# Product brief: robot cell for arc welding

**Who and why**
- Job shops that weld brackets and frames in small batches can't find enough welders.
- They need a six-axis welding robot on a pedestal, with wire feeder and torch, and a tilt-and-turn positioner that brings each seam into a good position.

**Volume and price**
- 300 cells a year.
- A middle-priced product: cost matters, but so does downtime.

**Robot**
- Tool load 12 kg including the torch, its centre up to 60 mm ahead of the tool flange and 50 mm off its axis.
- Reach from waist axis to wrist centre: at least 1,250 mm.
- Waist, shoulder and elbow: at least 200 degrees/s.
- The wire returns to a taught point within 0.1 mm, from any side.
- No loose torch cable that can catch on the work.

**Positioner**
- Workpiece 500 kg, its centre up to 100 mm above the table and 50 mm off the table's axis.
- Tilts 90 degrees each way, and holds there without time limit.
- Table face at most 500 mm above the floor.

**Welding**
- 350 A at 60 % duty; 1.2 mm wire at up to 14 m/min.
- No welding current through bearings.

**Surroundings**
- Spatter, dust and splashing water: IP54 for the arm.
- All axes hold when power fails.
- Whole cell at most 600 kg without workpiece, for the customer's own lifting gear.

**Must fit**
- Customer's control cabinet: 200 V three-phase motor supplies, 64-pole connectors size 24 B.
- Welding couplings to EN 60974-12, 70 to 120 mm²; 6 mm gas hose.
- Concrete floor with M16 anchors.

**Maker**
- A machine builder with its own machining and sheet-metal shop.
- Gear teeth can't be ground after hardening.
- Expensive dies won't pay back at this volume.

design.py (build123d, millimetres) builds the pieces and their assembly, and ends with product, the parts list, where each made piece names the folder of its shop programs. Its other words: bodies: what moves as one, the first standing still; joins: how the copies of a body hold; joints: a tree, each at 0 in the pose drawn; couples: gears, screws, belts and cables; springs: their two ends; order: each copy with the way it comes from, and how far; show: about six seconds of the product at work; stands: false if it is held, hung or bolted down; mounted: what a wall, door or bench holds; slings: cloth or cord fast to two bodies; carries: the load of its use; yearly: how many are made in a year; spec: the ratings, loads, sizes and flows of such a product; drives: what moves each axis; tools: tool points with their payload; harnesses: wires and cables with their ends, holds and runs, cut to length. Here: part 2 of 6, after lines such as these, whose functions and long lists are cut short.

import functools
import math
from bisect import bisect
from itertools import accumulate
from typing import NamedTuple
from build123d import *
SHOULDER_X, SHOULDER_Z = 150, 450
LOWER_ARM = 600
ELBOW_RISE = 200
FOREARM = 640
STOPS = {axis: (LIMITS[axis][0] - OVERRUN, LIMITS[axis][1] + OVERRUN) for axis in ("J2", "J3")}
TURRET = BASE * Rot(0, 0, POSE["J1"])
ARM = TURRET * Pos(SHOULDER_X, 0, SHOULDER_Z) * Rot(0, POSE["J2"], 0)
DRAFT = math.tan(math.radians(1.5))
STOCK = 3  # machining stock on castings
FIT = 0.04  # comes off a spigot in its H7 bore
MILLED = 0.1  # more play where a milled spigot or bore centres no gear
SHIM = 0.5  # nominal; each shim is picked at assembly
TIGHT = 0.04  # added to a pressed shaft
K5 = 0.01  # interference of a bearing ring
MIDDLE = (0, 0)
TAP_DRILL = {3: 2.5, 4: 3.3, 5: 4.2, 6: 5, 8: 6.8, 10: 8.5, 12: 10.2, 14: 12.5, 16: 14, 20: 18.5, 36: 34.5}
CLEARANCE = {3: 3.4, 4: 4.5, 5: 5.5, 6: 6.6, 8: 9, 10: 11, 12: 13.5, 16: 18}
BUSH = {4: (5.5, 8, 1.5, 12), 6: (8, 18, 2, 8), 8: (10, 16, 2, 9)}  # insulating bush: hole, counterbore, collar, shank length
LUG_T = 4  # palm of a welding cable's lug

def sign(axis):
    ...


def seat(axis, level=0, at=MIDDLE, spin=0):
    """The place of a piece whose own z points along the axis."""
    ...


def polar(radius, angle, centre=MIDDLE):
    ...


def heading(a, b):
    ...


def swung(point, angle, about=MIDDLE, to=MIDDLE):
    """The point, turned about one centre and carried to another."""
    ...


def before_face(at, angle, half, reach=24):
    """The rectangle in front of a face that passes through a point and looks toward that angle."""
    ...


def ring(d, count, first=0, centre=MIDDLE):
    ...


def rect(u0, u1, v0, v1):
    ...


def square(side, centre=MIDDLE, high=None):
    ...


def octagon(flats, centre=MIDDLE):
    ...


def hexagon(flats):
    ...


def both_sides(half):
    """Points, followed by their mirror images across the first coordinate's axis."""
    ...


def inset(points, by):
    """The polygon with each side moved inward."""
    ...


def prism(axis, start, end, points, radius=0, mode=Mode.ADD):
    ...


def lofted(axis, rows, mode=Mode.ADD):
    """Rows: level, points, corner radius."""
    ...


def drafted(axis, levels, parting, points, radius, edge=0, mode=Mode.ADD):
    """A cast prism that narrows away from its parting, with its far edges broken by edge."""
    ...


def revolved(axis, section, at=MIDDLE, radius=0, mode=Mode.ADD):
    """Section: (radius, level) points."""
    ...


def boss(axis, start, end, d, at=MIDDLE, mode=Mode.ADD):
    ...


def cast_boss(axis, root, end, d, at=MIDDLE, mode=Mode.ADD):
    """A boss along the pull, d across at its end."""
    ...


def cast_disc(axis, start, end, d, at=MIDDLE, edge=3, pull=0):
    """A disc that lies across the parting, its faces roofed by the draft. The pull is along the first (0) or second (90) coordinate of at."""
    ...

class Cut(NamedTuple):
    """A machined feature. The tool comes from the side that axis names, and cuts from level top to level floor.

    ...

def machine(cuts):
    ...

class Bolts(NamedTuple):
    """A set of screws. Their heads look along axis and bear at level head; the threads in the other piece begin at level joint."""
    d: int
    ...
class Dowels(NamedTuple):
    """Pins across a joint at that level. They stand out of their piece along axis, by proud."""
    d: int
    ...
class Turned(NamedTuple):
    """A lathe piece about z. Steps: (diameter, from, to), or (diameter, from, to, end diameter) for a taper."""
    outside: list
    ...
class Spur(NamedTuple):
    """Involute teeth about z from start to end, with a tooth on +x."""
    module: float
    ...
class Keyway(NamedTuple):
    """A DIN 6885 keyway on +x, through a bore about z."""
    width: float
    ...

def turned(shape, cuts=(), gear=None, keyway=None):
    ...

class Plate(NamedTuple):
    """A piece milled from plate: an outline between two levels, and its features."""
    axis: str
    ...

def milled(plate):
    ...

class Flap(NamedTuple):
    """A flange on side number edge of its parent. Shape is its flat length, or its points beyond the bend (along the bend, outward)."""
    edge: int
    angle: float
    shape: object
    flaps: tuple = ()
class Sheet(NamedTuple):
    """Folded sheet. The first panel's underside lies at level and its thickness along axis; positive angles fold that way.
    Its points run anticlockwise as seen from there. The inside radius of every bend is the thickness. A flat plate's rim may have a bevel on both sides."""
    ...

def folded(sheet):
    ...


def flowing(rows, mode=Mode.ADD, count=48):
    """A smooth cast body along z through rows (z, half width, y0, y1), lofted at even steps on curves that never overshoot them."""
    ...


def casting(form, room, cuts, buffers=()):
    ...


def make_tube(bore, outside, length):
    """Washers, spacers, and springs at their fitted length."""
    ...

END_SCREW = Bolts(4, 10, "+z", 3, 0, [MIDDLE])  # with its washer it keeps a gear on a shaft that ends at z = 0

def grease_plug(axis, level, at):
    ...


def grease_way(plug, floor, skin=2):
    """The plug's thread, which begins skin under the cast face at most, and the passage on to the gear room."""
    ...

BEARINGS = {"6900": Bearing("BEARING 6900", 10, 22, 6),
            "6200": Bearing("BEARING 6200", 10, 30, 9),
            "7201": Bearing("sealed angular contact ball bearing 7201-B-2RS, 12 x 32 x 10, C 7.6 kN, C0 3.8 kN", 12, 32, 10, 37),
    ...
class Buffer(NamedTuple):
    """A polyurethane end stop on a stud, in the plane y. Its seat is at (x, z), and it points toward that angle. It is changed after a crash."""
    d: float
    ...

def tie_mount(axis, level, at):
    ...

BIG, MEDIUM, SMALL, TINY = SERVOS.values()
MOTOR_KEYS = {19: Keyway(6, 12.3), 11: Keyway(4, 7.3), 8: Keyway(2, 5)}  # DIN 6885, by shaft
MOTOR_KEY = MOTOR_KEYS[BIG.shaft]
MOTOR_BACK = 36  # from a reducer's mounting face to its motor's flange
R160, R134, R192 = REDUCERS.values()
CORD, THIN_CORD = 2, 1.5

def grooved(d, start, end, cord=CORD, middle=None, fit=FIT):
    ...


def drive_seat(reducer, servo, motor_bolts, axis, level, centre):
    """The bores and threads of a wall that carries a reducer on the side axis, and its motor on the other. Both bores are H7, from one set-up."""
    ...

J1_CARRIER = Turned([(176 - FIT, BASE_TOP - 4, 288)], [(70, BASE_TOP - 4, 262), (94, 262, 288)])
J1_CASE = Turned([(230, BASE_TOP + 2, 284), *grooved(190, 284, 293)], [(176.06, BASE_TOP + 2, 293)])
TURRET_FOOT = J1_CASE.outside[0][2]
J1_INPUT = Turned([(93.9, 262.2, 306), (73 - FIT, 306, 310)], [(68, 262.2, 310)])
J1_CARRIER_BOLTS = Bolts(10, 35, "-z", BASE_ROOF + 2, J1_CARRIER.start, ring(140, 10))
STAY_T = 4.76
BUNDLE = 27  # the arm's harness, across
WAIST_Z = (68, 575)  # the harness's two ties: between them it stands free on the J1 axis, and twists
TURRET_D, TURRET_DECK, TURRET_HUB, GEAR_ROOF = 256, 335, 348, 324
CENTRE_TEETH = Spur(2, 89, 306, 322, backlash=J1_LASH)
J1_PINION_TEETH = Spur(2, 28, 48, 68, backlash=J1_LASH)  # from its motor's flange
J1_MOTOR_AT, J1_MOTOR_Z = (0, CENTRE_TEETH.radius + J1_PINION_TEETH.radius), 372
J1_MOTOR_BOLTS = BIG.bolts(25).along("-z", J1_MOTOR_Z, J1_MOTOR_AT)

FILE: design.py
J1_TOP_BOLTS = Bolts(10, 60, "+z", TURRET_DECK - 7, TURRET_FOOT, [polar(106, a) for a in (160, 175, 262, 277, 300, 315)])
J1_UNDER_BOLTS = Bolts(10, 65, "-z", 235, TURRET_FOOT, [polar(106, a) for a in (345, 10, 35, 55, 125, 200, 240)])
CENTRE_GEAR = Turned([(CENTRE_TEETH.tip, 306, 322), (80, 322, 326), (75 + K5, 326, 335)], [(73, 306, 311), (68, 311, 335)])
CENTRE_GEAR_BOLTS = Bolts(5, 40, "-z", 274, CENTRE_GEAR.start, ring(82, 6))
J1_PINION = Turned([(36, 8, 48), (J1_PINION_TEETH.tip, 48, 68)], [(BIG.shaft, 8, 68)])
J1_PINION_SCREW = Bolts(6, 8, "-x", -BIG.shaft / 2 - 8, -18, [(0, 24)], "ISO4026")
J2_AT, J2_FACE = (SHOULDER_X, SHOULDER_Z), -20
J2_MOTOR_Y, SHOULDER_LEFT = J2_FACE + MOTOR_BACK, 42
J2_MOTOR_BOLTS = BIG.bolts(25).along("-y", J2_MOTOR_Y, J2_AT)
SHOULDER_PLAN = [(44, 296, 6), (118, 288, 10), (243, 398, 24), (243, 500, 30), (200, 543, 30), (104, 543, 40), (58, 496, 40)]
# Two buffers stand on a cast anvil, and a cast lug of the lower arm meets them. The rear one is the larger, as only it can be struck by the stretched arm.
ANVIL_FRONT, ANVIL_TOP, ANVIL_Y = 66, 380, -60
J2_BUFFER = Buffer(36, 55, 8, -41, (ANVIL_FRONT, 356))
J2_REAR_BUFFER = J2_BUFFER._replace(d=40, length=65, at=(48, ANVIL_TOP), angle=90)
J2_BUFFERS = [J2_REAR_BUFFER, J2_BUFFER]
EXIT_ANGLE = 230  # where the harness leaves the turret
GUIDE_BOLTS = Bolts(6, 12, "+z", TURRET_HUB + STAY_T, TURRET_HUB, [(62, -34), (100, -34)])
TURRET_GUIDE_BOLTS = GUIDE_BOLTS._replace(at=[polar(math.hypot(*p), heading(MIDDLE, p) + EXIT_ANGLE) for p in GUIDE_BOLTS.at])
CLIP_AT, CLIP_ANGLE = (108, 395), 230
CLIP_BOLT = Bolts(4, 6, "+y", 0.5 - BUNDLE / 2, -BUNDLE / 2 - 1, [polar(24, CLIP_ANGLE, CLIP_AT)])
ARCH_R, MAST_TIE_Z = 45, 510  # the harness arches over at the head of the guide, and comes down its mast
TURRET_GUIDE = Sheet(STAY_T, "-y", -BUNDLE / 2 - 1,
                     [(48, TURRET_HUB + 2 * STAY_T), (112, TURRET_HUB + 2 * STAY_T), (112, 388, 4), (2 * ARCH_R + 10, 404, 10), (2 * ARCH_R + 10, WAIST_Z[1] + 10, ARCH_R + 10),
                      (ARCH_R - 14, WAIST_Z[1] + 10, 4), (ARCH_R - 14, WAIST_Z[1] - 10, 4), (2 * ARCH_R - 10, WAIST_Z[1] - 10, ARCH_R - 10), (68, 410, 40), (48, 376, 10)],
                     [Flap(0, 90, 21)], [GUIDE_BOLTS.clear(), CLIP_BOLT.tapped_through(CLIP_BOLT.joint - STAY_T)])
J1_PLUG = Bolts(10, 10, "-y", 8 - TURRET_D / 2, 8 - TURRET_D / 2, [(33, 302)], "ISO4026")  # midway between two of the turret's screws
J1_OUTLET, J2_INLET = grease_plug("-x", 2 - TURRET_D / 2, (-14, 302)), grease_plug("+z", 542, (SHOULDER_X, 6))
RIM_HOLES = Cut("drill", "-z", TURRET_FOOT, TURRET_DECK + 4, [polar(106, a) for a in (144, 251, 330)], 7)  # hold it on the mill
TURRET_STOP_THREADS = Cut("tap", "-x", -TURRET_D / 2, 19 - TURRET_D / 2, ring(18, 2, 90, (22, 302)), 8)
TURRET_CUTS = [Cut("face", "-z", TURRET_FOOT - 9, TURRET_FOOT, rect(-135, 135, -135, 185)), RIM_HOLES,
               Cut("bore", "-z", TURRET_FOOT, GEAR_ROOF, [MIDDLE], 190 + MILLED, 180, 1), Cut("recess", "-z", GEAR_ROOF - STOCK - 1, GEAR_ROOF, [MIDDLE], 184, 60),
               Cut("bore", "-z", GEAR_ROOF, 336, [MIDDLE], 95 - K5, 60, 0.5), Cut("recess", "-z", 336, 337, [MIDDLE], 86, 60),
               Cut("bore", "-z", 337, 345.5, [MIDDLE], 80, 60), Cut("recess", "-z", 345.5, TURRET_HUB + 8, [MIDDLE], 68, 60), J1_UNDER_BOLTS.tapped(),
               J1_TOP_BOLTS.clear_from_behind(), J1_TOP_BOLTS.sunk(TURRET_HUB),
               Cut("sink", "+z", TURRET_HUB + 8, TURRET_HUB, TURRET_GUIDE_BOLTS.at, 24), TURRET_GUIDE_BOLTS.tapped(),
               Cut("pocket", "+z", J1_MOTOR_Z + 10, TURRET_HUB, rect(-122, -30, -92, 12)),
               Cut("pocket", "+z", J1_MOTOR_Z + 9, J1_MOTOR_Z, rect(-76, 76, 51.5, 196)),
               Cut("bore", "+z", J1_MOTOR_Z, J1_MOTOR_Z - 4, [J1_MOTOR_AT], BIG.pilot, 64, 0.5), J1_MOTOR_BOLTS.tapped(),
               Cut("pocket", "-y", J2_FACE - STOCK, J2_FACE, [(112, 342), (200, 342), (252, 390), (252, 552), (50, 552), (50, 412)]),
               *(Cut("pocket", "-y", ANVIL_Y, J2_FACE, seat_room, 6.4) for seat_room in (rect(16, 84, ANVIL_TOP, 420), rect(ANVIL_FRONT, 126, TURRET_DECK + 2, 392))),
               Cut("pocket", "+y", SHOULDER_LEFT, J2_MOTOR_Y, square(BIG.frame + 3, J2_AT), 12, 100),
               *drive_seat(R160, BIG, J2_MOTOR_BOLTS, "-y", J2_FACE, J2_AT),
               J1_PLUG.sunk(-TURRET_D / 2), J1_PLUG.tapped(), Cut("drill", "-y", J1_PLUG.head + 12, -85, J1_PLUG.at, TAP_DRILL[10])]
TURRET_PORTS = [*grease_way(J1_OUTLET, -86), *grease_way(J2_INLET, SHOULDER_Z + 52)]


@functools.cache
def turret_form():
    """Parted on y = 0."""
    with BuildPart() as form:
        rim = TURRET_D / 2
        revolved("z", [(0, TURRET_FOOT - 8), (rim, TURRET_FOOT - 8), (rim, TURRET_DECK - 16, 6), (rim - 10, TURRET_DECK, 6),
                       (66, TURRET_DECK + 4, 8), (54, TURRET_HUB + 2, 6), (0, TURRET_HUB + 5)])
        prism("x", -140, 140, [(0, TURRET_FOOT - 5.5), (140, TURRET_FOOT - 2), (140, 270), (-140, 270), (-140, TURRET_FOOT - 2)], mode=Mode.SUBTRACT)  # draft
        drafted("y", (J2_FACE - STOCK, 0, SHOULDER_LEFT), 0, SHOULDER_PLAN, 0, edge=6)
        drafted("y", (ANVIL_Y, 0), 0, rect(26, ANVIL_FRONT + STOCK + 1, 326, ANVIL_TOP + STOCK + 1), 4)
        lofted("y", [(20, [(-74, 292), (74, 292), (74, 380), (-74, 380)], 6), (150, [(-58, 296), (58, 296), (70, 376), (-70, 376)], 6),
                     (186, [(-50, 346), (50, 346), (68, 375), (-68, 375)], 6)])  # seat of the J1 motor
        lofted("y", [(-6, rect(-70, 70, 296, 340), 6), (0, rect(-75, 75, 291, 381), 6), (20, rect(-74, 74, 292, 380), 6)])
        lofted("y", [(30, [(50, 291), (116, 291), (218, 381), (50, 378)], 5), (62, [(51, 292), (108, 292), (206, 379), (51, 377)], 5),
                     (128, [(52, 298), (66, 298), (84, 368), (52, 368)], 5)])  # gusset under the J2 motor
        lofted("y", [(6, rect(-104, -44, 322, 334), 3), (0, rect(-112, -40, 320, TURRET_HUB + 5), 3), (-48, rect(-108, -42, 322, TURRET_HUB + 3.5), 3),
                     (-72, rect(-94, -62, 323, TURRET_HUB + 2.5), 3)])  # pad of the cable guide
    return form.part


@functools.cache
def turret_room():  # the cored inside
    with BuildPart() as room:
        boss("z", TURRET_FOOT - 10, GEAR_ROOF - STOCK, 182)
        revolved("z", [(0, 300), (31, 300), (31, TURRET_HUB + 1), (42, TURRET_HUB + 1, 4), (46, 384), (0, 384)])
        revolved("z", [(0, 302), (34, 302, 3), (34, 384), (0, 384)], J1_MOTOR_AT)
        boss("y", J2_FACE - 10, SHOULDER_LEFT, BIG.pilot - 8, J2_AT)
        prism("y", J2_MOTOR_Y + STOCK, SHOULDER_LEFT + 2, square(BIG.frame - 3, J2_AT), 12)
        prism("y", 10, 56, [(60, 336), (142, 336), (184, 373), (60, 368)], 5)
        prism("z", 312, 346, [(-56, 32), (-24, 56), (24, 56), (48, 40), (54, 112), (-54, 112)], 6)
        lofted("z", [(334, [(84, 48), (132, 48), (128, 60), (84, 84)], 4), (384, [(82, 46), (184, 46), (180, 60), (82, 106)], 4)])
    return room.part


def make_turret():
    return casting(turret_form(), turret_room(), [*TURRET_CUTS, *TURRET_PORTS, TURRET_STOP_THREADS], J2_BUFFERS)


def make_j1_case():
    return turned(J1_CASE, [J1_TOP_BOLTS.tapped(), J1_UNDER_BOLTS.sunk(J1_CASE.start), J1_UNDER_BOLTS.clear()])


def make_j1_carrier():
    return turned(J1_CARRIER, [J1_CARRIER_BOLTS.tapped()])


def make_j1_input():
    return turned(J1_INPUT, [CENTRE_GEAR_BOLTS.sunk(J1_INPUT.start), CENTRE_GEAR_BOLTS.clear()])


CENTRE_GEAR_CUTS = [CENTRE_GEAR_BOLTS.tapped(), Cut("drill", "-z", CENTRE_TEETH.start, CENTRE_TEETH.end, ring(132, 8), 25)]
J1_PINION_CUTS = [J1_PINION_SCREW.tapped_through(-8)]


def make_centre_gear():
    return turned(CENTRE_GEAR, CENTRE_GEAR_CUTS, CENTRE_TEETH)


def make_j1_pinion():
    return turned(J1_PINION, J1_PINION_CUTS, J1_PINION_TEETH, MOTOR_KEY)


def make_turret_guide():
    return folded(TURRET_GUIDE)


# ---------------------------------------------------------------- lower arm: cranked outward, so that the forearm swings past it
ARM_WALL = 10
J2_HUB_D, J3_HUB_D = 148, 136
J2_OUT = J2_FACE - R160.output
J3_FACE = -55
J3_OUT = J3_FACE - R134.output
J3_AT = (0, LOWER_ARM)
PILOT = 5  # depth of a carrier in its link
J2_CAP_Y, J3_CAP_Y, ARM_PLATE_Y, COVER_T = -116, -170, -198, 1.52
J2_CAP_D, J3_CAP_D = 124, 102


def barrel(centre, d, angles, y0, y1):
    return [(centre + d / 2 * math.sin(math.radians(a)), d / 2 * math.cos(math.radians(a)), y0, y1) for a in angles]


ARM_ROWS = [*barrel(0, J2_HUB_D, (-83, -72, -60, -45, -30, -15, 0), -121, -60),
            (40, 72, -126, -61), (90, 66, -141, -69), (150, 58, -165, -92), (205, 52, -188, -114), (245, 50, -195, -123),
            (380, 49, -196, -125), (490, 50, -197, -126), (530, 56, -197, -118), (565, 64, -190, -110), (LOWER_ARM, J3_HUB_D / 2, -178, -106),
            *barrel(LOWER_ARM, J3_HUB_D, (15, 30, 45, 60, 72, 83), -175, -106)]
ARM_ROOM_ROWS = [(20, 36, -108, -90), (60, 52, -114, -88), (100, 56, -134, -90),
                 *((z, half - ARM_WALL, y0 + ARM_WALL, y1 - ARM_WALL) for z, half, y0, y1 in ARM_ROWS if 150 <= z <= 490),
                 (530, 42, -182, -132), (555, 34, -164, -133), (585, 26, -160, -134)]
CAP_BACKING = [(J2_CAP_Y + 6, 10), (J2_CAP_Y + 6, 66, 12), (-140, 102), (-140, 10)]  # the wall behind the shoulder cap's recess
J2_HUB_BOLTS = R160.carrier_bolts.along("-y", J2_FACE)
J3_HUB_BOLTS = R134.carrier_bolts.along("-y", J3_FACE, J3_AT)
J2_CAP_BOLTS = Bolts(8, 12, "-y", J2_CAP_Y - COVER_T, J2_CAP_Y, ring(102, 2))
J3_CAP_BOLTS = Bolts(5, 10, "-y", J3_CAP_Y - COVER_T, J3_CAP_Y, ring(84, 2, 0, J3_AT), "ISO7380")
ARM_PLATE_BOLTS = Bolts(6, 12, "-y", ARM_PLATE_Y - STAY_T, ARM_PLATE_Y, rect(-28, 28, 240, 520))
CORE_HOLES = [(0, 310), (0, 450)]  # under the plate
# The lug is solid with the arm, and its two milled ends meet the J2 buffers square
LUG_Y, LUG_ROOM = J2_FACE - 10, R160.case[0][0] + 6
LUG_ROWS = [(-16, 70, 114), (0, 61, 116), (34, 62, 110), (64, 63, 96)]  # x, from z, to z
LUG_FACES = [before_face(swung(polar(buffer.length, buffer.angle, buffer.at), stop, J2_AT), buffer.angle + stop + 180, 34) for buffer, stop in zip(J2_BUFFERS, STOPS["J2"])]
# The J3 buffers stand on a block on the arm's inner side, and the two faces of a horn on the elbow meet them
HORN_UNDER, HORN_SLOPE, HORN_Y, HORN_END = 20, 27, -116, 140
HORN_FACES = [(polar(107, HORN_SLOPE), HORN_SLOPE + 90), ((108, HORN_UNDER), -90)]  # where each is struck, and the way it looks
J3_BUFFER = Buffer(28, 40, 6, -104)
J3_BUFFERS = [J3_BUFFER._replace(at=swung(polar(J3_BUFFER.length, angle, at), -stop, to=J3_AT), angle=angle - stop + 180) for (at, angle), stop in zip(HORN_FACES, STOPS["J3"])]
BUFFER_BLOCK_Y = -91
HUB_DOWELS = [reducer.dowel._replace(axis="-y", joint=y, at=[(reducer.dowel.at[0][0], z)]) for reducer, y, z in ((R160, J2_OUT, 0), (R134, J3_OUT, LOWER_ARM))]
HUB_OUTLETS = [grease_plug("-y", bolts.head - 1, at) for bolts, at in ((J2_HUB_BOLTS, MIDDLE), (J3_HUB_BOLTS, J3_AT))]  # under the caps
ARM_CUTS = [Cut("recess", "+y", LUG_Y, J2_OUT + PILOT + 7, [MIDDLE], LUG_ROOM, 120), Cut("recess", "+y", J2_OUT + PILOT + 7, J2_OUT + PILOT, [MIDDLE], LUG_ROOM),
            *(Cut("pocket", "+y", LUG_Y, ANVIL_Y - 2, face) for face in LUG_FACES), Cut("bore", "+y", J2_OUT + PILOT, J2_OUT, [MIDDLE], R160.carrier + MILLED, 0, 0.5),
            Cut("face", "+y", J3_OUT + PILOT + 7, J3_OUT + PILOT, square(J3_HUB_D, J3_AT)), Cut("bore", "+y", J3_OUT + PILOT, J3_OUT, [J3_AT], R134.carrier, 0, 0.5),
            *(Cut("pocket", "+y", BUFFER_BLOCK_Y, HORN_Y - 3, before_face(buffer.at, buffer.angle, 31)) for buffer in J3_BUFFERS), *(dowel.mates() for dowel in HUB_DOWELS),
            J2_HUB_BOLTS.clear_from_behind(), J3_HUB_BOLTS.clear_from_behind(),
            Cut("face", "-y", ARM_PLATE_Y - 6, ARM_PLATE_Y, rect(-44, 44, 215, 545)),
            Cut("recess", "-y", J2_CAP_Y - 18, J2_CAP_Y, [MIDDLE], J2_CAP_D + 2, 76), Cut("recess", "-y", ARM_PLATE_Y, J3_CAP_Y, [J3_AT], J3_CAP_D + 2, 60),
            J2_HUB_BOLTS.washered(J2_CAP_Y), J3_HUB_BOLTS.washered(J3_CAP_Y), J2_CAP_BOLTS.tapped(), J3_CAP_BOLTS.tapped(), ARM_PLATE_BOLTS.tapped()]
ARM_PORTS = [cut for plug, y in zip(HUB_OUTLETS, (J2_OUT, J3_OUT)) for cut in grease_way(plug, y)]
CLAMP_Z = (160, 552)
CLAMP_SPAN, CLAMP_T, CLAMP_WIDTH = 48, 1.5, 18
CLAMP_Y = ARM_PLATE_Y - STAY_T
CLAMP_BOLTS = Bolts(4, 6, "-y", CLAMP_Y - CLAMP_T, CLAMP_Y, rect(-CLAMP_SPAN / 2, CLAMP_SPAN / 2, *CLAMP_Z))
CLIP_WIDTH, CLIP_RISE = 12, BUNDLE / 2 + CLAMP_T
CLIP = Rot(0, 0, EXIT_ANGLE) * seat("+y", CLIP_BOLT.joint, CLIP_AT, -CLIP_ANGLE)
BOOT_CLOTH = 0.5
BOOT_ROWS = [(-84, -108, 371, 40), (-72, -141, 348, 58), (-40, -174, 339, 54), (0, -197, 344, 60), (38, -211, 361, 54), (71, -218, 386, 60),
             (100, -220, 416, 54), (124, -220, 451, 60), (145, -218, 488, 54), (161, -216, 526, 56), (172, -215, 558, 44)]  # centre and diameter
ARM_PLATE = Sheet(STAY_T, "-y", ARM_PLATE_Y, [(*p, 6) for p in rect(-38, 38, 140, 566)], cuts=[ARM_PLATE_BOLTS.clear(), CLAMP_BOLTS.tapped_through(ARM_PLATE_Y)])
J2_CAP = Sheet(COVER_T, "-y", J2_CAP_Y, [(*p, J2_CAP_D / 2) for p in square(J2_CAP_D)], cuts=[J2_CAP_BOLTS.clear()])
J3_CAP = Sheet(COVER_T, "-y", J3_CAP_Y, [(*p, J3_CAP_D / 2) for p in square(J3_CAP_D, J3_AT)], cuts=[J3_CAP_BOLTS.clear()])


@functools.cache
def arm_form():
    """Parted on x = 0."""
    with BuildPart() as form:
        flowing(ARM_ROWS)
        cast_disc("y", -90, J2_OUT + PILOT + STOCK, J2_HUB_D - 10)
        cast_disc("y", -135, J3_OUT + PILOT + STOCK, J3_HUB_D - 8, J3_AT)
        for z in (240, 520):  # pads of the cable plate
            drafted("x", (-38, 0, 38), 0, rect(ARM_PLATE_Y - STOCK, -174, z - 13, z + 13), 3)
        lofted("x", [(x, rect(-92 + DRAFT * abs(x), LUG_Y - DRAFT * abs(x), low, high), 5) for x, low, high in LUG_ROWS])
        drafted("x", (-48, 0, 4), 0, rect(-146, BUFFER_BLOCK_Y, 472, 508), 4)
    return form.part


@functools.cache
def arm_room():  # the cored inside
    with BuildPart() as room:
        flowing(ARM_ROOM_ROWS, count=30)
        for z in (240, 520):
            prism("x", -50, 50, rect(-200, -177, z - 11, z + 11), 5, Mode.SUBTRACT)
        prism("x", -60, 60, CAP_BACKING, mode=Mode.SUBTRACT)
        prism("y", -140, J2_HUB_BOLTS.head - 2, square(80, high=106), 28)
        prism("y", -204, J3_HUB_BOLTS.head - 2, square(66, J3_AT, 84), 20)
        for at in CORE_HOLES:
            boss("y", -204, -170, 40, at)
    return room.part


def make_lower_arm():
    return casting(arm_form(), arm_room(), ARM_CUTS + ARM_PORTS, J3_BUFFERS)


def make_arm_plate():
    return folded(ARM_PLATE)


def make_shoulder_cap():
    return folded(J2_CAP)


def make_elbow_cap():
    return folded(J3_CAP)


def make_p_clip():
    """Stands on z = 0; the harness runs through it along y."""
    with BuildPart() as clip:
        prism("z", 0, CLAMP_T, both_sides([(0, -CLIP_WIDTH / 2, 0), (CLAMP_SPAN / 2 + 7, -CLIP_WIDTH / 2, 3)]))
        boss("y", -CLIP_WIDTH / 2, CLIP_WIDTH / 2, 2 * CLIP_RISE, (0, CLIP_RISE))
        boss("y", -CLIP_WIDTH, CLIP_WIDTH, BUNDLE, (0, CLIP_RISE), Mode.SUBTRACT)
        machine([Cut("drill", "+z", CLAMP_T, 0, [(CLAMP_SPAN / 2, 0)], CLEARANCE[CLIP_BOLT.d])])
    return clip.part


def make_cable_boot():
    """The loose cloth sleeve round the harness, as it hangs between the turret's clip and the lower arm's saddle."""
    cuffs = [Plane(CLIP * seat("-y", -12, (0, CLIP_RISE))), Plane(TURRET.inverse() * ARM * Pos(0, CLAMP_Y - BUNDLE / 2, CLAMP_Z[0] - 22))]
    middle = Edge.make_spline([cuffs[0].origin, *(row[:3] for row in BOOT_ROWS), cuffs[1].origin], [cuff.z_dir for cuff in cuffs])
    rings = [(cuffs[0].origin, BUNDLE), *((Vector(row[:3]), row[3]) for row in BOOT_ROWS), (cuffs[1].origin, BUNDLE)]
    with BuildPart() as boot:
        for wall, mode in ((0, Mode.ADD), (BOOT_CLOTH, Mode.SUBTRACT)):
            loft([Face(Wire.make_circle(d / 2 - wall, Plane(at, (toward := middle.tangent_at(at)).cross(Vector(5, 8, -3)), toward))) for at, d in rings], mode=mode)
        for cuff, start, end in zip(cuffs, (-11, 0), (0, 31)):
            add(cuff.location * Pos(0, 0, start) * make_tube(BUNDLE - 2 * BOOT_CLOTH, BUNDLE, end - start))
    return boot.part


def make_saddle_clamp():
    """Stands on z = 0; the harness runs through it along y."""
    with BuildPart() as clamp:
        r = BUNDLE / 2
        prism("z", 0, CLAMP_T, square(CLAMP_SPAN + 14, high=CLAMP_WIDTH), 3)
        prism("y", -CLAMP_WIDTH / 2, CLAMP_WIDTH / 2, inset([(-r, CLAMP_T), (r, CLAMP_T), (r, BUNDLE, r), (-r, BUNDLE, r)], -CLAMP_T))
        prism("y", -CLAMP_WIDTH, CLAMP_WIDTH, [(-r, 0), (r, 0), (r, BUNDLE, r), (-r, BUNDLE, r)], mode=Mode.SUBTRACT)
        machine([Cut("drill", "+z", CLAMP_T, 0, ring(CLAMP_SPAN, 2), CLEARANCE[CLAMP_BOLTS.d])])
    return clamp.part


# ---------------------------------------------------------------- elbow: J3 drive, and two spur stages to the hollow J4 shaft
J4_AT = (0, ELBOW_RISE)
ELBOW_BACK, ELBOW_JOINT, ELBOW_FRONT = 62, 82, 190
J3_MOTOR_Y = J3_FACE + MOTOR_BACK
J3_MOTOR_BOLTS = MEDIUM.bolts(20).along("-y", J3_MOTOR_Y)
FINE_LASH = 0.04  # comes off each tooth of the J4 gears and the J6 bevels: 0.08 a mesh, of which fits and hardening take up to 0.06
J4_PINION_TEETH = Spur(0.8, 14, 97 - ELBOW_BACK, 109 - ELBOW_BACK, 0.3, FINE_LASH)
IDLER_WHEEL_TEETH = Spur(0.8, 112, 98, 108, -0.3, FINE_LASH)
IDLER_TEETH = Spur(1, 16, 116, 134, 0.3, FINE_LASH)
J4_WHEEL_TEETH = Spur(1, 140, 117, 133, -0.3, FINE_LASH)
IDLER_ANGLE, J4_MOTOR_ANGLE = -66, 215
IDLER_AT = polar(J4_WHEEL_TEETH.radius + IDLER_TEETH.radius, IDLER_ANGLE, J4_AT)
J4_MOTOR_AT = polar(IDLER_WHEEL_TEETH.radius + J4_PINION_TEETH.radius, J4_MOTOR_ANGLE, IDLER_AT)
J4_MOTOR_BOLTS = SMALL.bolts(16).along("+x", ELBOW_BACK, J4_MOTOR_AT)
WRIST_BORE = 50
# The J4 bearings stand back to back, their outer rings on inboard shoulders. The forearm draws the inner rings together between a circlip
# and the seal sleeve, as far as the shim lets it.
J4_REAR_BEARING_X, J4_FRONT_BEARING_X = 70, 162
J4_CIRCLIP = (57, 66, 2)  # DIN 471, 60 x 2
J4_CIRCLIP_X, J4_SHIM_X = J4_REAR_BEARING_X - J4_CIRCLIP[2], J4_FRONT_BEARING_X + BEARINGS["7817"].width
J4_GROOVE = (J4_CIRCLIP[0], J4_CIRCLIP_X, J4_CIRCLIP_X + 2.15)
J4_SLEEVE = Turned([(92, J4_SHIM_X + SHIM, 177), (95, 177, 192)], [(85 + FIT, J4_SHIM_X + SHIM, 192)])
IDLER_BEARINGS_X = (76, 137)
J4_SHAFT = Turned([(60 + K5, 60, J4_CIRCLIP_X), J4_GROOVE, (60 + K5, J4_GROOVE[2], 84), (63, 84, 117), (64 - FIT / 2, 117, 133),
                   (92, 133, J4_FRONT_BEARING_X - 4), (85 + K5, J4_FRONT_BEARING_X - 4, 196)], [(WRIST_BORE, 60, 196)], 0.7)
J4_WHEEL = Turned([(J4_WHEEL_TEETH.tip, 117, 133)], [(64, 117, 133)])
J4_WHEEL_BOLTS = Bolts(5, 25, "-z", J4_WHEEL.start, J4_WHEEL.end, ring(78, 8))
FOREARM_BOLTS = Bolts(6, 30, "+z", 214, J4_SHAFT.end, [polar(34, a) for a in (-120, -72, -24, 24, 72, 120)])
IDLER = Turned([(10 + K5, 76, 82), (13 - FIT / 2, 82, 110), (14, 110, 116), (IDLER_TEETH.tip, 116, 134), (14, 134, 137), (10 + K5, 137, 146)], chamfer=0.3)
IDLER_WHEEL = Turned([(26, 92, 98), (IDLER_WHEEL_TEETH.tip, 98, 108), (26, 108, 110)], [(13, 92, 110)], 0.3)
IDLER_SPACER = Turned([(15.5, 82.6, 92)], [(13 - FIT / 2 - TIGHT, 82.6, 92)], 0.3)
IDLER_KEY = Keyway(4, 8.3)
IDLER_SLOT = IDLER_KEY.slot(13, 101, 16)
J4_PINION = Turned([(22, 4, 25), (9.2, 25, J4_PINION_TEETH.start), (J4_PINION_TEETH.tip, J4_PINION_TEETH.start, J4_PINION_TEETH.end)], [(SMALL.shaft, 4, 22.5)], 0.15)
J4_PINION_KEY = MOTOR_KEYS[SMALL.shaft]._replace(end=19)
J4_PINION_SCREW = Bolts(4, 5, "-x", -SMALL.shaft / 2 - 5, -11, [(0, 13)], "ISO4026")  # the key carries the torque
BARREL_PLAN = [(38, 288), (-38, 288), (-88, 236), (-88, 166), (-58, 122), (-58, 54, 4), (90, 54, 4), (90, 234)]
GEAR_COVER_BOLTS = Bolts(6, 25, "-x", ELBOW_BACK + 7, ELBOW_JOINT, [(32, 277), (-32, 277), (-77, 232), (-77, 168), (-44, 128), (34, 73), (78, 74), (80, 166), (78, 231)])
FEEDER_FOOT = ELBOW_BACK - 4
FEEDER_BOLTS = Bolts(6, 20, "-x", FEEDER_FOOT - STAY_T - BUSH[6][2], ELBOW_BACK, [(62, z) for z in (160, 200, 240)])
COVER_DOWELS = Dowels(6, 20, "-x", ELBOW_JOINT, 10, [(-57, 256), (56, 72)])
COUPLER_AT, COUPLER_LENGTH, COUPLER_HIGH = (-54, 204), 28, 18  # where the torch cable's shock sensor lead plugs into the arm's harness
COUPLER_BOLTS = Bolts(4, 10, "-x", ELBOW_BACK - 3, ELBOW_BACK, ring(16, 2, 90, (COUPLER_AT[0] - 14, COUPLER_AT[1])))

GEAR_COVER = Plate("-x", ELBOW_BACK, ELBOW_JOINT, [(37, 286), (-37, 286), (-86, 235), (-86, 167), (-54, 122), (-44, 71), (-10, 71), (-2, 64), (88, 64), (88, 233)], 8,
                   [GEAR_COVER_BOLTS.sunk(ELBOW_BACK), GEAR_COVER_BOLTS.clear(), FEEDER_BOLTS.tapped(), J4_MOTOR_BOLTS.tapped(), COUPLER_BOLTS.tapped(), *COVER_DOWELS.slotted(COVER_DOWELS.mates()),
                    Cut("bore", "-x", ELBOW_BACK, ELBOW_BACK + 3, [J4_MOTOR_AT], SMALL.pilot, 0, 0.5), Cut("recess", "-x", ELBOW_BACK + 3, ELBOW_JOINT, [J4_MOTOR_AT], 26),
                    Cut("bore", "-x", ELBOW_BACK, J4_REAR_BEARING_X + 10, [J4_AT], 78, 0, 0.5), Cut("recess", "+x", ELBOW_JOINT, J4_REAR_BEARING_X + 9, [J4_AT], 72),
                    Cut("pocket", "+x", ELBOW_JOINT, ELBOW_JOINT - 4, rect(-60, 4, 50, 79)),
                    Cut("bore", "+x", ELBOW_JOINT, IDLER_BEARINGS_X[0], [IDLER_AT], 22 - K5, 0, 0.5), Cut("recess", "+x", IDLER_BEARINGS_X[0], 75, [IDLER_AT], 18)], 2)
ELBOW_STAY_BOLTS = Bolts(6, 12, "-y", J3_FACE - STAY_T, J3_FACE, [(130, 83), (96, 116)])
JUNCTION_SEAT = 13  # a pad beside the neck, milled from below
JUNCTION_BOLTS = Bolts(5, 10, "-z", JUNCTION_SEAT - COVER_T, JUNCTION_SEAT, [(93, 0), (93, 66)])
J4_PLUG = Bolts(10, 10, "+y", 88, 88, [(104, ELBOW_RISE)], "ISO4026")
J3_INLET, J4_OUTLET = grease_plug("-z", -68, (0, -29)), grease_plug("-y", -86.5, (104, ELBOW_RISE - 14))
CONE_THREADS = Bolts(6, 8, "+x", 174, 174, [polar(68, a, J4_AT) for a in (55, 90)])  # for the user's brackets
ELBOW_PORTS = [*grease_way(J3_INLET, -38), *grease_way(J4_OUTLET, -68)]
ELBOW_CUTS = [Cut("pocket", "-x", ELBOW_JOINT - STOCK, ELBOW_JOINT, [(100, 298), (-98, 298), (-98, 150), (-68, 110), (-68, 78), (-5, 78, 0), (-5, 62), (100, 62)]),
              Cut("recess", "-x", ELBOW_JOINT, 136, [J4_AT], 146, 124), Cut("recess", "-x", ELBOW_JOINT, 108, [IDLER_AT], 96, 86), Cut("recess", "-x", 108, 112, [IDLER_AT], 96),
              Cut("recess", "-x", ELBOW_JOINT, 112, [J4_MOTOR_AT], 28), Cut("recess", "-x", 112, 136, [IDLER_AT], 34),
              Cut("bore", "-x", 136, IDLER.end, [IDLER_AT], 30 - K5), Cut("recess", "-x", IDLER.end, IDLER.end + 1, [IDLER_AT], 24),
              Cut("recess", "-x", 136, J4_FRONT_BEARING_X + 1, [J4_AT], 103, 82), GEAR_COVER_BOLTS.tapped(), COVER_DOWELS.seats(),
              Cut("face", "+x", ELBOW_FRONT + STOCK, ELBOW_FRONT, square(150, J4_AT)), Cut("bore", "+x", ELBOW_FRONT, J4_FRONT_BEARING_X, [J4_AT], 110, 80, 0.5),
              *(Cut("pocket", "-y", HORN_Y, J3_FACE, beside_horn) for beside_horn in
                ([polar(66, HORN_SLOPE), polar(186, HORN_SLOPE), (112, 134), (58, 134)], rect(58, 84, -4, 60), rect(58, HORN_END + 14, -44, HORN_UNDER))),
              Cut("pocket", "-y", J3_FACE - 16, J3_FACE, [(-80, -80), (76, -80), (76, 134), (56, 134), (-80, 80)]),
              Cut("pocket", "+y", J3_MOTOR_Y + 9, J3_MOTOR_Y, square(MEDIUM.frame + 4), 8, 60),
              *drive_seat(R134, MEDIUM, J3_MOTOR_BOLTS, "-y", J3_FACE, MIDDLE), ELBOW_STAY_BOLTS.tapped(),
              Cut("pocket", "-z", JUNCTION_SEAT - STOCK - 1, JUNCTION_SEAT, rect(81, 122, -13, 98), 5), JUNCTION_BOLTS.tapped(), CONE_THREADS.sunk(ELBOW_FRONT), CONE_THREADS.tapped(),
              Cut("sink", "+y", 92, J4_PLUG.joint, J4_PLUG.at, 18), J4_PLUG.tapped_through(68)]
JUNCTION_X, JUNCTION_TIE = 108, (20, -5)
JUNCTION_COVER = Sheet(COVER_T, "-x", JUNCTION_X, [(-46, -21), (-46, JUNCTION_SEAT - 2 * COVER_T), (78, JUNCTION_SEAT - 2 * COVER_T), (78, -21)],
                       [Flap(1, 90, [(124, 1), (87, 1), (87, 20, 3), (0, 20, 3)]), Flap(3, 90, 22)],
                       [JUNCTION_BOLTS.clear(), Cut("drill", "-z", -30, -15, JUNCTION_BOLTS.at, 10), Cut("drill", "+x", JUNCTION_X, 100, ring(14, 2, 90, JUNCTION_TIE), 6)])
ELBOW_HOLD, ELBOW_HOLD_ANGLE, SIDE_TIE = (92, 92), 125, (30, 96)
ELBOW_CLAMP_BOLTS = CLAMP_BOLTS._replace(head=J3_FACE - STAY_T - CLAMP_T, joint=J3_FACE - STAY_T, at=ring(CLAMP_SPAN, 2, ELBOW_HOLD_ANGLE, ELBOW_HOLD))
ELBOW_STAY = Sheet(STAY_T, "-y", J3_FACE, [(88, 52, 8), (139, 75, 4), (139, 88, 4), (102, 123, 4), (20, 123, 8), (-10, 92, 20), (-52, 92, 8), (-102, 32, 4), (-88, 20, 4),
                                            (-42, 72, 40), (46, 72, 40)],
                   cuts=[ELBOW_STAY_BOLTS.clear(), ELBOW_CLAMP_BOLTS.tapped_through(J3_FACE), Cut("drill", "-y", J3_FACE - STAY_T, J3_FACE, ring(22, 2, 90, SIDE_TIE), 7)])
ELBOW_MOUNT = tie_mount("+y", 87, (112, 104))
ELBOW_CUTS += [Cut("sink", "-y", J3_FACE, J3_FACE + 2, ELBOW_CLAMP_BOLTS.at, 8), Cut("sink", "+y", 92, ELBOW_MOUNT.joint, ELBOW_MOUNT.at, 24), ELBOW_MOUNT.tapped()]


@functools.cache
def elbow_form():
    """Parted on the face for the gear cover."""
    with BuildPart() as form:
        parting = ELBOW_JOINT - STOCK
        drafted("x", (parting, 152), parting, BARREL_PLAN, 10)
        lofted("x", [(140, octagon(171, J4_AT), 10), (160, octagon(170, J4_AT), 10), (ELBOW_FRONT + STOCK, octagon(120, J4_AT), 10)])
        lofted("x", [(64, rect(-52, 80, 24, 54), 5), (parting, rect(-57, 88, 15, 61), 5), (108, rect(-56, 87, 16, 60), 5), (149, rect(-54, 85, 54, 59), 2)])  # chin
        cast_disc("y", J3_FACE - STOCK, J3_MOTOR_Y + 2, 138)
        # The neck carries the whole upper arm: it runs into barrel and chin with large radii, and a gusset spreads it behind the chin
        prism("y", J3_FACE - STOCK - 1, J3_MOTOR_Y + 4, [(20, -50), (44, -54), (86, -14, 24), (86, 12, 20), (107, 18), (107, 77), (parting, 77), (parting, 63, 13), (20, 62)])
        lofted("x", [(50, [(-24, -30), (-8, -24), (12, 30), (12, 59), (-24, 59)], 4), (parting, [(-24, -16), (-4, -14), (60, 18), (60, 60.5), (-24, 60.5)], 4)])
        drafted("x", (parting, 103), parting, rect(-20, 82, JUNCTION_SEAT - STOCK, 24), 3)  # pad of the junction cover
        drafted("x", (parting, HORN_END), parting, rect(HORN_Y, J3_FACE + 12, HORN_UNDER - STOCK - 1, 67), 5)  # horn
    return form.part


@functools.cache
def elbow_room():  # the cored inside
    with BuildPart() as room:
        revolved("x", [(0, 78.9), (70.5, 78.9), (68, 136, 3), (49.5, 136), (48.5, 172, 3), (42, 172), (41, 194), (0, 194)], J4_AT)
        boss("y", J3_FACE - 12, J3_MOTOR_Y + 12, MEDIUM.pilot - 8)
        cast_boss("x", 78.9, 109, 88, IDLER_AT)
        prism("y", -34, 68, [(102, 44), (118, 44), (138, 62), (138, 106), (102, 106)], 5)  # grease room
    return room.part


def make_elbow_housing():
    return casting(elbow_form(), elbow_room(), ELBOW_CUTS + ELBOW_PORTS)


def make_gear_cover():
    return milled(GEAR_COVER)


J4_SHAFT_CUTS = [J4_WHEEL_BOLTS.tapped(), FOREARM_BOLTS.tapped()]
J4_WHEEL_CUTS = [J4_WHEEL_BOLTS.clear(), Cut("drill", "-z", J4_WHEEL.start, J4_WHEEL.end, ring(108, 8, 22.5), 18)]
J4_PINION_CUTS = [J4_PINION_SCREW.tapped_through(-4)]


def make_j4_shaft():
    return turned(J4_SHAFT, J4_SHAFT_CUTS)


def make_j4_wheel():
    return turned(J4_WHEEL, J4_WHEEL_CUTS, J4_WHEEL_TEETH)


def make_idler_shaft():
    return turned(IDLER, [IDLER_SLOT], IDLER_TEETH)


def make_idler_wheel():
    return turned(IDLER_WHEEL, (), IDLER_WHEEL_TEETH, IDLER_KEY)


def make_idler_collar():
    return turned(IDLER_SPACER)


def make_j4_sleeve():
    return turned(J4_SLEEVE)


def make_j4_pinion():
    return turned(J4_PINION, J4_PINION_CUTS, J4_PINION_TEETH, J4_PINION_KEY)


def make_sensor_coupler():
    with BuildPart() as coupler:
        y, z = COUPLER_AT
        prism("x", ELBOW_BACK - COUPLER_HIGH, ELBOW_BACK, square(16, COUPLER_AT, COUPLER_LENGTH), 2)
        prism("x", COUPLER_BOLTS.head, ELBOW_BACK, square(20, (y - 10, z), COUPLER_LENGTH), 3)
        machine([COUPLER_BOLTS.clear()])
    return coupler.part


def make_junction_cover():
    return folded(JUNCTION_COVER)


def make_elbow_stay():
    return folded(ELBOW_STAY)


# ---------------------------------------------------------------- four-roll wire feeder, on the J4 line
# All of it is at welding voltage, and stands on an insulator. Its rolls run open.
FEED_X, ROLL_SPAN = -80, 56
ROLL_TEETH, FEED_TEETH = Spur(1, 40, 0.2, 6, backlash=0.1), Spur(1, 30, 26.8, 32, backlash=0.1)
ROLL_Y, FEED_FLOOR, FEED_BACK = 11, 25, 37  # faces: behind the rolls, behind the arms, the plate's back
LOWER_ROLLS = [(FEED_X + side * ROLL_SPAN / 2, ELBOW_RISE - ROLL_TEETH.radius) for side in (-1, 1)]
UPPER_ROLLS = [(x, ELBOW_RISE + ROLL_TEETH.radius) for x, _ in LOWER_ROLLS]
FEED_AT = (FEED_X, LOWER_ROLLS[0][1] - math.sqrt((ROLL_TEETH.radius + FEED_TEETH.radius) ** 2 - (ROLL_SPAN / 2) ** 2))
PIVOT_OUT, PIVOT_Z, STUD_OUT, STUD_Y = 12, 254, 68, (ROLL_Y + FEED_FLOOR) / 2
STUD_EYE, STUD_LENGTH, PRESSURE_TOP, SPRING_FITTED = 211, 65, 240, 20  # the studs are swing bolts: they fold out of the forks, and the arms open
PRESSURE_SPRING = (8, 12, SPRING_FITTED)
SPRING_CUP = Turned([(11.8, -1.6, 0), (13.6, 0, 4)], [(6.2, -1.6, 4)], 0)  # its spigot latches in the fork until the cup is lifted
SPRING_SEAT = PRESSURE_TOP + SPRING_CUP.end
STUDS = [(FEED_X + side * STUD_OUT, STUD_Y) for side in (-1, 1)]
STUD_PINS = Dowels(6, 20, "-y", FEED_FLOOR, 12, [(x, STUD_EYE) for x, _ in STUDS])
AXLE_D, AXLE_LENGTH, AXLE_THREAD = 8, 16, 11  # ISO 7379 shoulder screws, M6
ROLL_AXLES = Bolts(6, AXLE_THREAD, "-y", ROLL_Y, ROLL_Y, LOWER_ROLLS)
PIVOT_AXLES = Bolts(6, AXLE_THREAD, "-y", FEED_FLOOR, FEED_FLOOR, [(FEED_X + side * PIVOT_OUT, PIVOT_Z) for side in (-1, 1)])
FEED_PLATE_BOLTS = Bolts(6, 16, "+y", FEED_BACK + STAY_T, FEED_BACK, [(-148, 150), (-148, 184), (14, 150), (22, 226)])
FEED_MOTOR_BOLTS = Bolts(4, 30, "-y", ROLL_Y + 6, FEED_BACK + STAY_T, ring(40, 2, 0, FEED_AT) + [(FEED_X, FEED_AT[1] + 20)])
OUTLET_BOLTS = Bolts(5, 35, "-y", -13, ROLL_Y, [(-14, 188), (24, 188)])
INLET_BOLTS = Bolts(5, 30, "-y", -9, ROLL_Y, [(-158, 188), (-140, 188)])
CENTRE_GUIDE_BOLTS = Bolts(3, 25, "-y", -6, ROLL_Y, ring(7, 2, 0, (FEED_X, 192)))
VALVE_AT, VALVE_FACE = (-28, 218), FEED_BACK + STAY_T
VALVE_BOLTS = Bolts(4, 25, "+y", VALVE_FACE + 20.5, VALVE_FACE, ring(32, 2, 0, VALVE_AT))
WIRE_GUIDE_D, LINER_D = 2, 4
FEEDER_MOUNT = tie_mount("-y", ROLL_Y, (22, 166))
FEED_PLATE = Plate("-y", ROLL_Y, FEED_BACK, [(-168, 138), (36, 138), (36, 240), (-40, 268), (-120, 268), (-168, 240)], 8,
                   [Cut("pocket", "-y", ROLL_Y, FEED_FLOOR, rect(-180, 48, 202, 280)), CENTRE_GUIDE_BOLTS.tapped(),
                    Cut("recess", "-y", ROLL_Y, FEED_BACK, [FEED_AT], 24), ROLL_AXLES.tapped(), PIVOT_AXLES.tapped_through(FEED_BACK), OUTLET_BOLTS.tapped(), INLET_BOLTS.tapped(),
                    FEED_MOTOR_BOLTS.sunk(ROLL_Y), FEED_MOTOR_BOLTS.clear(floor=FEED_BACK), FEED_PLATE_BOLTS._replace(at=FEED_PLATE_BOLTS.at[:3]).tapped(),
                    FEED_PLATE_BOLTS._replace(at=FEED_PLATE_BOLTS.at[3:]).tapped_through(FEED_FLOOR), STUD_PINS.seats(FEED_BACK), FEEDER_MOUNT.tapped(),
                    Cut("sink", "+y", FEED_BACK, FEED_BACK - 2, VALVE_BOLTS.at, 6)])
PRESSURE_ARM = Plate("-y", (ROLL_Y - FEED_FLOOR) / 2, (FEED_FLOOR - ROLL_Y) / 2,
                     [(2, 264), (2, 244), (18, 208), (40, 208), (52, 224, 9), (78, 224), (78, PRESSURE_TOP), (48, PRESSURE_TOP, 9), (22, 264)], 4,
                     [Cut("ream", "-y", -7, 7, [(PIVOT_OUT, PIVOT_Z)], AXLE_D), Cut("thread", "-y", -7, 7, [(ROLL_SPAN / 2, UPPER_ROLLS[0][1])], 6),
                      Cut("pocket", "+z", PRESSURE_TOP, 223, rect(STUD_OUT - 3.5, 86, -3.5, 3.5), 3),
                      Cut("recess", "+z", PRESSURE_TOP, PRESSURE_TOP - 2, [(STUD_OUT, 0)], SPRING_CUP.outside[0][0] + 0.4)])
# Each gear runs on an oil-filled bush. Its roll slips on, is driven by a pin and kept by the axle's washer.
ROLL_BORE = 12
ROLL_END, ROLL_BUSH, ROLL_WASHER = 13.8, (AXLE_D, ROLL_BORE + TIGHT, 12), (8.4, 24, 2)
ROLL_PIN = Dowels(4, 10, "+z", ROLL_TEETH.end, 4.5, [(14, 0)])
ROLL_GEAR = Turned([(ROLL_TEETH.tip, 0.2, 6), (18 - FIT, 6, ROLL_END)], [(ROLL_BORE, 0.2, ROLL_END)], 0.3)
FEED_ROLL = Turned([(39.6, 6, 10.4), (39.6, 10.4, ROLL_Y, 38.6), (38.6, ROLL_Y, 11.6, 39.6), (39.6, 11.6, ROLL_END)], [(18, 6, ROLL_END)])
ROLL_GEAR_CUTS, FEED_ROLL_CUTS = [ROLL_PIN.seats(ROLL_GEAR.start)], [Cut("drill", "+z", ROLL_END, FEED_ROLL.start, ROLL_PIN.at, 4.3)]
CENTRE_GUIDE = Plate("-y", CENTRE_GUIDE_BOLTS.head, ROLL_Y, [(FEED_X + x, z) for z, x in both_sides([(186, 5), (197, 14), (203, 14), (214, 5)])], 2,
                     [CENTRE_GUIDE_BOLTS.clear(), Cut("drill", "-x", FEED_X - 14, FEED_X, [J4_AT], 3), Cut("drill", "+x", FEED_X + 14, FEED_X - 1, [J4_AT], WIRE_GUIDE_D)])
# The motor's shaft places the pinion, so its teeth stand well off the plate, and their tips are bevelled where they pass behind the rolls
TIP_BEVEL = 1.2
FEED_PINION = Turned([(20, 10, FEED_TEETH.start), (FEED_TEETH.tip, FEED_TEETH.start, FEED_TEETH.end - TIP_BEVEL),
                      (FEED_TEETH.tip, FEED_TEETH.end - TIP_BEVEL, FEED_TEETH.end, FEED_TEETH.tip - 2 * TIP_BEVEL)], [(10, 10, FEED_TEETH.end)], 0.3)
FEED_KEY = Keyway(3, 6.4)
TENSION_KNOB = Turned([(16, 0, 6), (16, 6, 28, 24), (24, 28, 34)])
KNOB_THREAD = Cut("tap", "-z", 0, 24, [MIDDLE], 6)
POWER_BOLT = Bolts(8, 16, "-y", -13 - LUG_T, -13, [(6, 188)], "ISO4017")
OUTLET_END, TORCH_PIN_D, GAS_PORT = 34, 12, (-4, ELBOW_RISE + 0.5)
TORCH_PIN_SCREW = Bolts(5, 8, "-y", -TORCH_PIN_D / 2 - 8, -13, [(22, ELBOW_RISE)], "ISO4026")
TORCH_PIN_THREAD = TORCH_PIN_SCREW.tapped_through(-4)
GAS_THREAD = Cut("thread", "-y", -13, -4, [GAS_PORT], 5)  # both cross holes are deburred for the O-rings
OUTLET_BLOCK = Plate("-y", -13, ROLL_Y, rect(-26, OUTLET_END, 178, 212), 3,
                     [OUTLET_BOLTS.clear(), POWER_BOLT.tapped(), Cut("ream", "+x", OUTLET_END, -26, [J4_AT], TORCH_PIN_D, 0, 1), GAS_THREAD, TORCH_PIN_THREAD])
GAS_GROOVE_Z = GAS_PORT[0] - OUTLET_END
PIN_RINGS_Z = (GAS_GROOVE_Z - 7, GAS_GROOVE_Z + 7)
INLET_BACK = -166
CONDUIT_COUPLING = Turned([(10, -10, 0), (16, 0, 8), (14, 8, 20)], [(4, -10, 4), (8, 4, 20)])  # takes the user's conduit from the wire drum
# The hardened inlet guide lies loose behind the coupling, and drops out when that is unscrewed
INLET_BORE = 6
INLET_GUIDE = Turned([(8.3, -155.8, -145), (INLET_BORE - 0.1, -145, -128), (INLET_BORE - 0.1, -128, -122, 3.5)], [(6, -155.8, -148, WIRE_GUIDE_D), (WIRE_GUIDE_D, -148, -122)], 0.2)
INLET_BLOCK = Plate("-y", -9, ROLL_Y, rect(INLET_BACK, -132, 180, 210), 3,
                    [INLET_BOLTS.clear(), Cut("tap", "-x", INLET_BACK, -148, [J4_AT], 10), Cut("drill", "+x", -132, -146, [J4_AT], INLET_BORE)])
# The cable's liner screws into the power pin by its head, and is drawn out by it. Beyond the pin it slides in a sheath of the cable, up to the neck's liner
PIN_NOSE, PIN_END, PIN_BORE = -62, 16, 7.2
LINER_THREAD = (8, PIN_NOSE, PIN_NOSE + 7)
CABLE_LINER = Turned([(5, PIN_NOSE - 8, PIN_NOSE - 4, 11), (11, PIN_NOSE - 4, PIN_NOSE), LINER_THREAD, (LINER_D, LINER_THREAD[2], PIN_END)],
                     [(4, PIN_NOSE - 8, PIN_NOSE - 5, WIRE_GUIDE_D), (WIRE_GUIDE_D, PIN_NOSE - 5, PIN_END)], 0.2)
PIN_THREAD = Cut("thread", "-z", PIN_NOSE, PIN_NOSE + 10, [MIDDLE], LINER_THREAD[0])
FEEDER_BRACKET = Sheet(STAY_T, "+y", FEED_BACK, [(FEEDER_FOOT - 2 * STAY_T, 284), (FEEDER_FOOT - 2 * STAY_T, 134), (-172, 134, 6), (-172, 236, 6), (-84, 284, 6)], [Flap(0, 90, 27)],
                       [FEEDER_BOLTS.bushed(FEEDER_BOLTS.head, FEEDER_FOOT)[1], VALVE_BOLTS.tapped_through(FEED_BACK), FEED_PLATE_BOLTS.clear(), FEED_MOTOR_BOLTS.clear(FEED_BACK),
                        Cut("drill", "-y", FEED_BACK, VALVE_FACE, [FEED_AT], 24)])
FEED_INSULATOR = Sheet(ELBOW_BACK - FEEDER_FOOT, "+x", FEEDER_FOOT, [(*p, 3) for p in rect(38, 74, 132, 286)], cuts=FEEDER_BOLTS.bushed(FEEDER_BOLTS.head, ELBOW_BACK)[1:])


def make_feed_plate():
    return milled(FEED_PLATE)


def make_pressure_arm():
    return milled(PRESSURE_ARM)


def make_outlet_block():
    return milled(OUTLET_BLOCK)


def make_inlet_block():
    return milled(INLET_BLOCK)


def make_feeder_bracket():
    return folded(FEEDER_BRACKET)


def make_feeder_insulator():
    return folded(FEED_INSULATOR)


def make_roll_gear():
    return turned(ROLL_GEAR, ROLL_GEAR_CUTS, ROLL_TEETH)


def make_feed_roll():
    return turned(FEED_ROLL, FEED_ROLL_CUTS)


def make_centre_guide():
    return milled(CENTRE_GUIDE)


def make_swing_bolt():
    """DIN 444 B M6, about its eye."""
    with BuildPart() as bolt:
        revolved("z", Turned([(6, 0, STUD_LENGTH)]).section())
        boss("y", -4.5, 4.5, 14)
        boss("y", -5, 5, STUD_PINS.d + FIT, mode=Mode.SUBTRACT)
    return bolt.part


def make_spring_cup():
    return turned(SPRING_CUP)


def make_feed_pinion():
    return turned(FEED_PINION, (), FEED_TEETH, FEED_KEY)


def make_tension_knob():
    return turned(TENSION_KNOB, [KNOB_THREAD])


def make_shoulder_screw():
    with BuildPart() as screw:
        revolved("z", Turned([(6, -AXLE_THREAD, 0), (AXLE_D - FIT, 0, AXLE_LENGTH), (13, AXLE_LENGTH, AXLE_LENGTH + 5.5)], chamfer=0.3).section())
        prism("z", AXLE_LENGTH + 2, AXLE_LENGTH + 5.5, hexagon(4), mode=Mode.SUBTRACT)
    return screw.part


def make_feed_motor():
    """The bracket's inner face is z = 0."""
    with BuildPart() as motor:
        revolved("z", Turned([(40, -122, -108), (52, -108, -48), (54, -48, -STAY_T)], [(12.05, -30, -STAY_T)], 1).section())
        machine([FEED_MOTOR_THREADS.tapped()])
    return motor.part


FEED_MOTOR_THREADS = FEED_MOTOR_BOLTS._replace(axis="+z", head=FEED_BACK - FEED_MOTOR_BOLTS.head, joint=-STAY_T, at=[(x - FEED_X, z - FEED_AT[1]) for x, z in FEED_MOTOR_BOLTS.at])


def make_feed_shaft():
    with BuildPart() as shaft:
        revolved("z", Turned([(12, -29.8, FEED_PINION.start), (10 - FIT / 2, FEED_PINION.start, FEED_PINION.end)], chamfer=0.3).section())
        prism("x", 3, FEED_KEY.reach - 0.2, square(FEED_KEY.width - FIT, (0, 21), 18), 1.4)
        machine([END_SCREW.along("+z", FEED_PINION.end).tapped()])
    return shaft.part


def make_gas_valve():
    with BuildPart() as valve:
        prism("y", VALVE_FACE, VALVE_BOLTS.head, square(42, VALVE_AT, 22), 2)
        boss("y", VALVE_BOLTS.head, VALVE_BOLTS.head + 30, 22, VALVE_AT)
        machine([VALVE_BOLTS.clear()])
    return valve.part


def make_hose_nipple():
    with BuildPart() as nipple:
        revolved("z", Turned([(5, -5, 0), (9, 0, 14)], [(2.5, -5, 14)]).section())
    return nipple.part


def make_power_pin():
    """The torch cable's plug, from the outlet block's face. The gas enters between two O-rings, and flows on round the liner."""
    shank = [*grooved(TORCH_PIN_D, PIN_NOSE, GAS_GROOVE_Z - 2, THIN_CORD, PIN_RINGS_Z[0]), (9.6, GAS_GROOVE_Z - 2, GAS_GROOVE_Z + 2),
             *grooved(TORCH_PIN_D, GAS_GROOVE_Z + 2, 0, THIN_CORD, PIN_RINGS_Z[1])]
    return turned(Turned([*shank, (20, 0, PIN_END)], [(PIN_BORE, PIN_NOSE, PIN_END)], 0.2), [PIN_THREAD, Cut("drill", "+x", 6, -6, [(0, GAS_GROOVE_Z)], 2.5)])


def make_cable_liner():
    return turned(CABLE_LINER, [Cut("pocket", axis, sign(axis) * 6, sign(axis) * 4.5, rect(-6, 6, CABLE_LINER.start, PIN_NOSE - 1), 0) for axis in ("+x", "-x")])  # for a 9 spanner


# ---------------------------------------------------------------- forearm and wrist drives
# Round pieces on the J5 axis count their z from the J4 line toward the forearm's outer side, -y.
J5_AT = (FOREARM, 0)
FORE_BACK, FORE_OUTER, FORE_RIM, FORE_INNER, NOSE_INNER = 192, -110, -98, -40, -54
FORE_HALF, NOSE_R = 55, 59
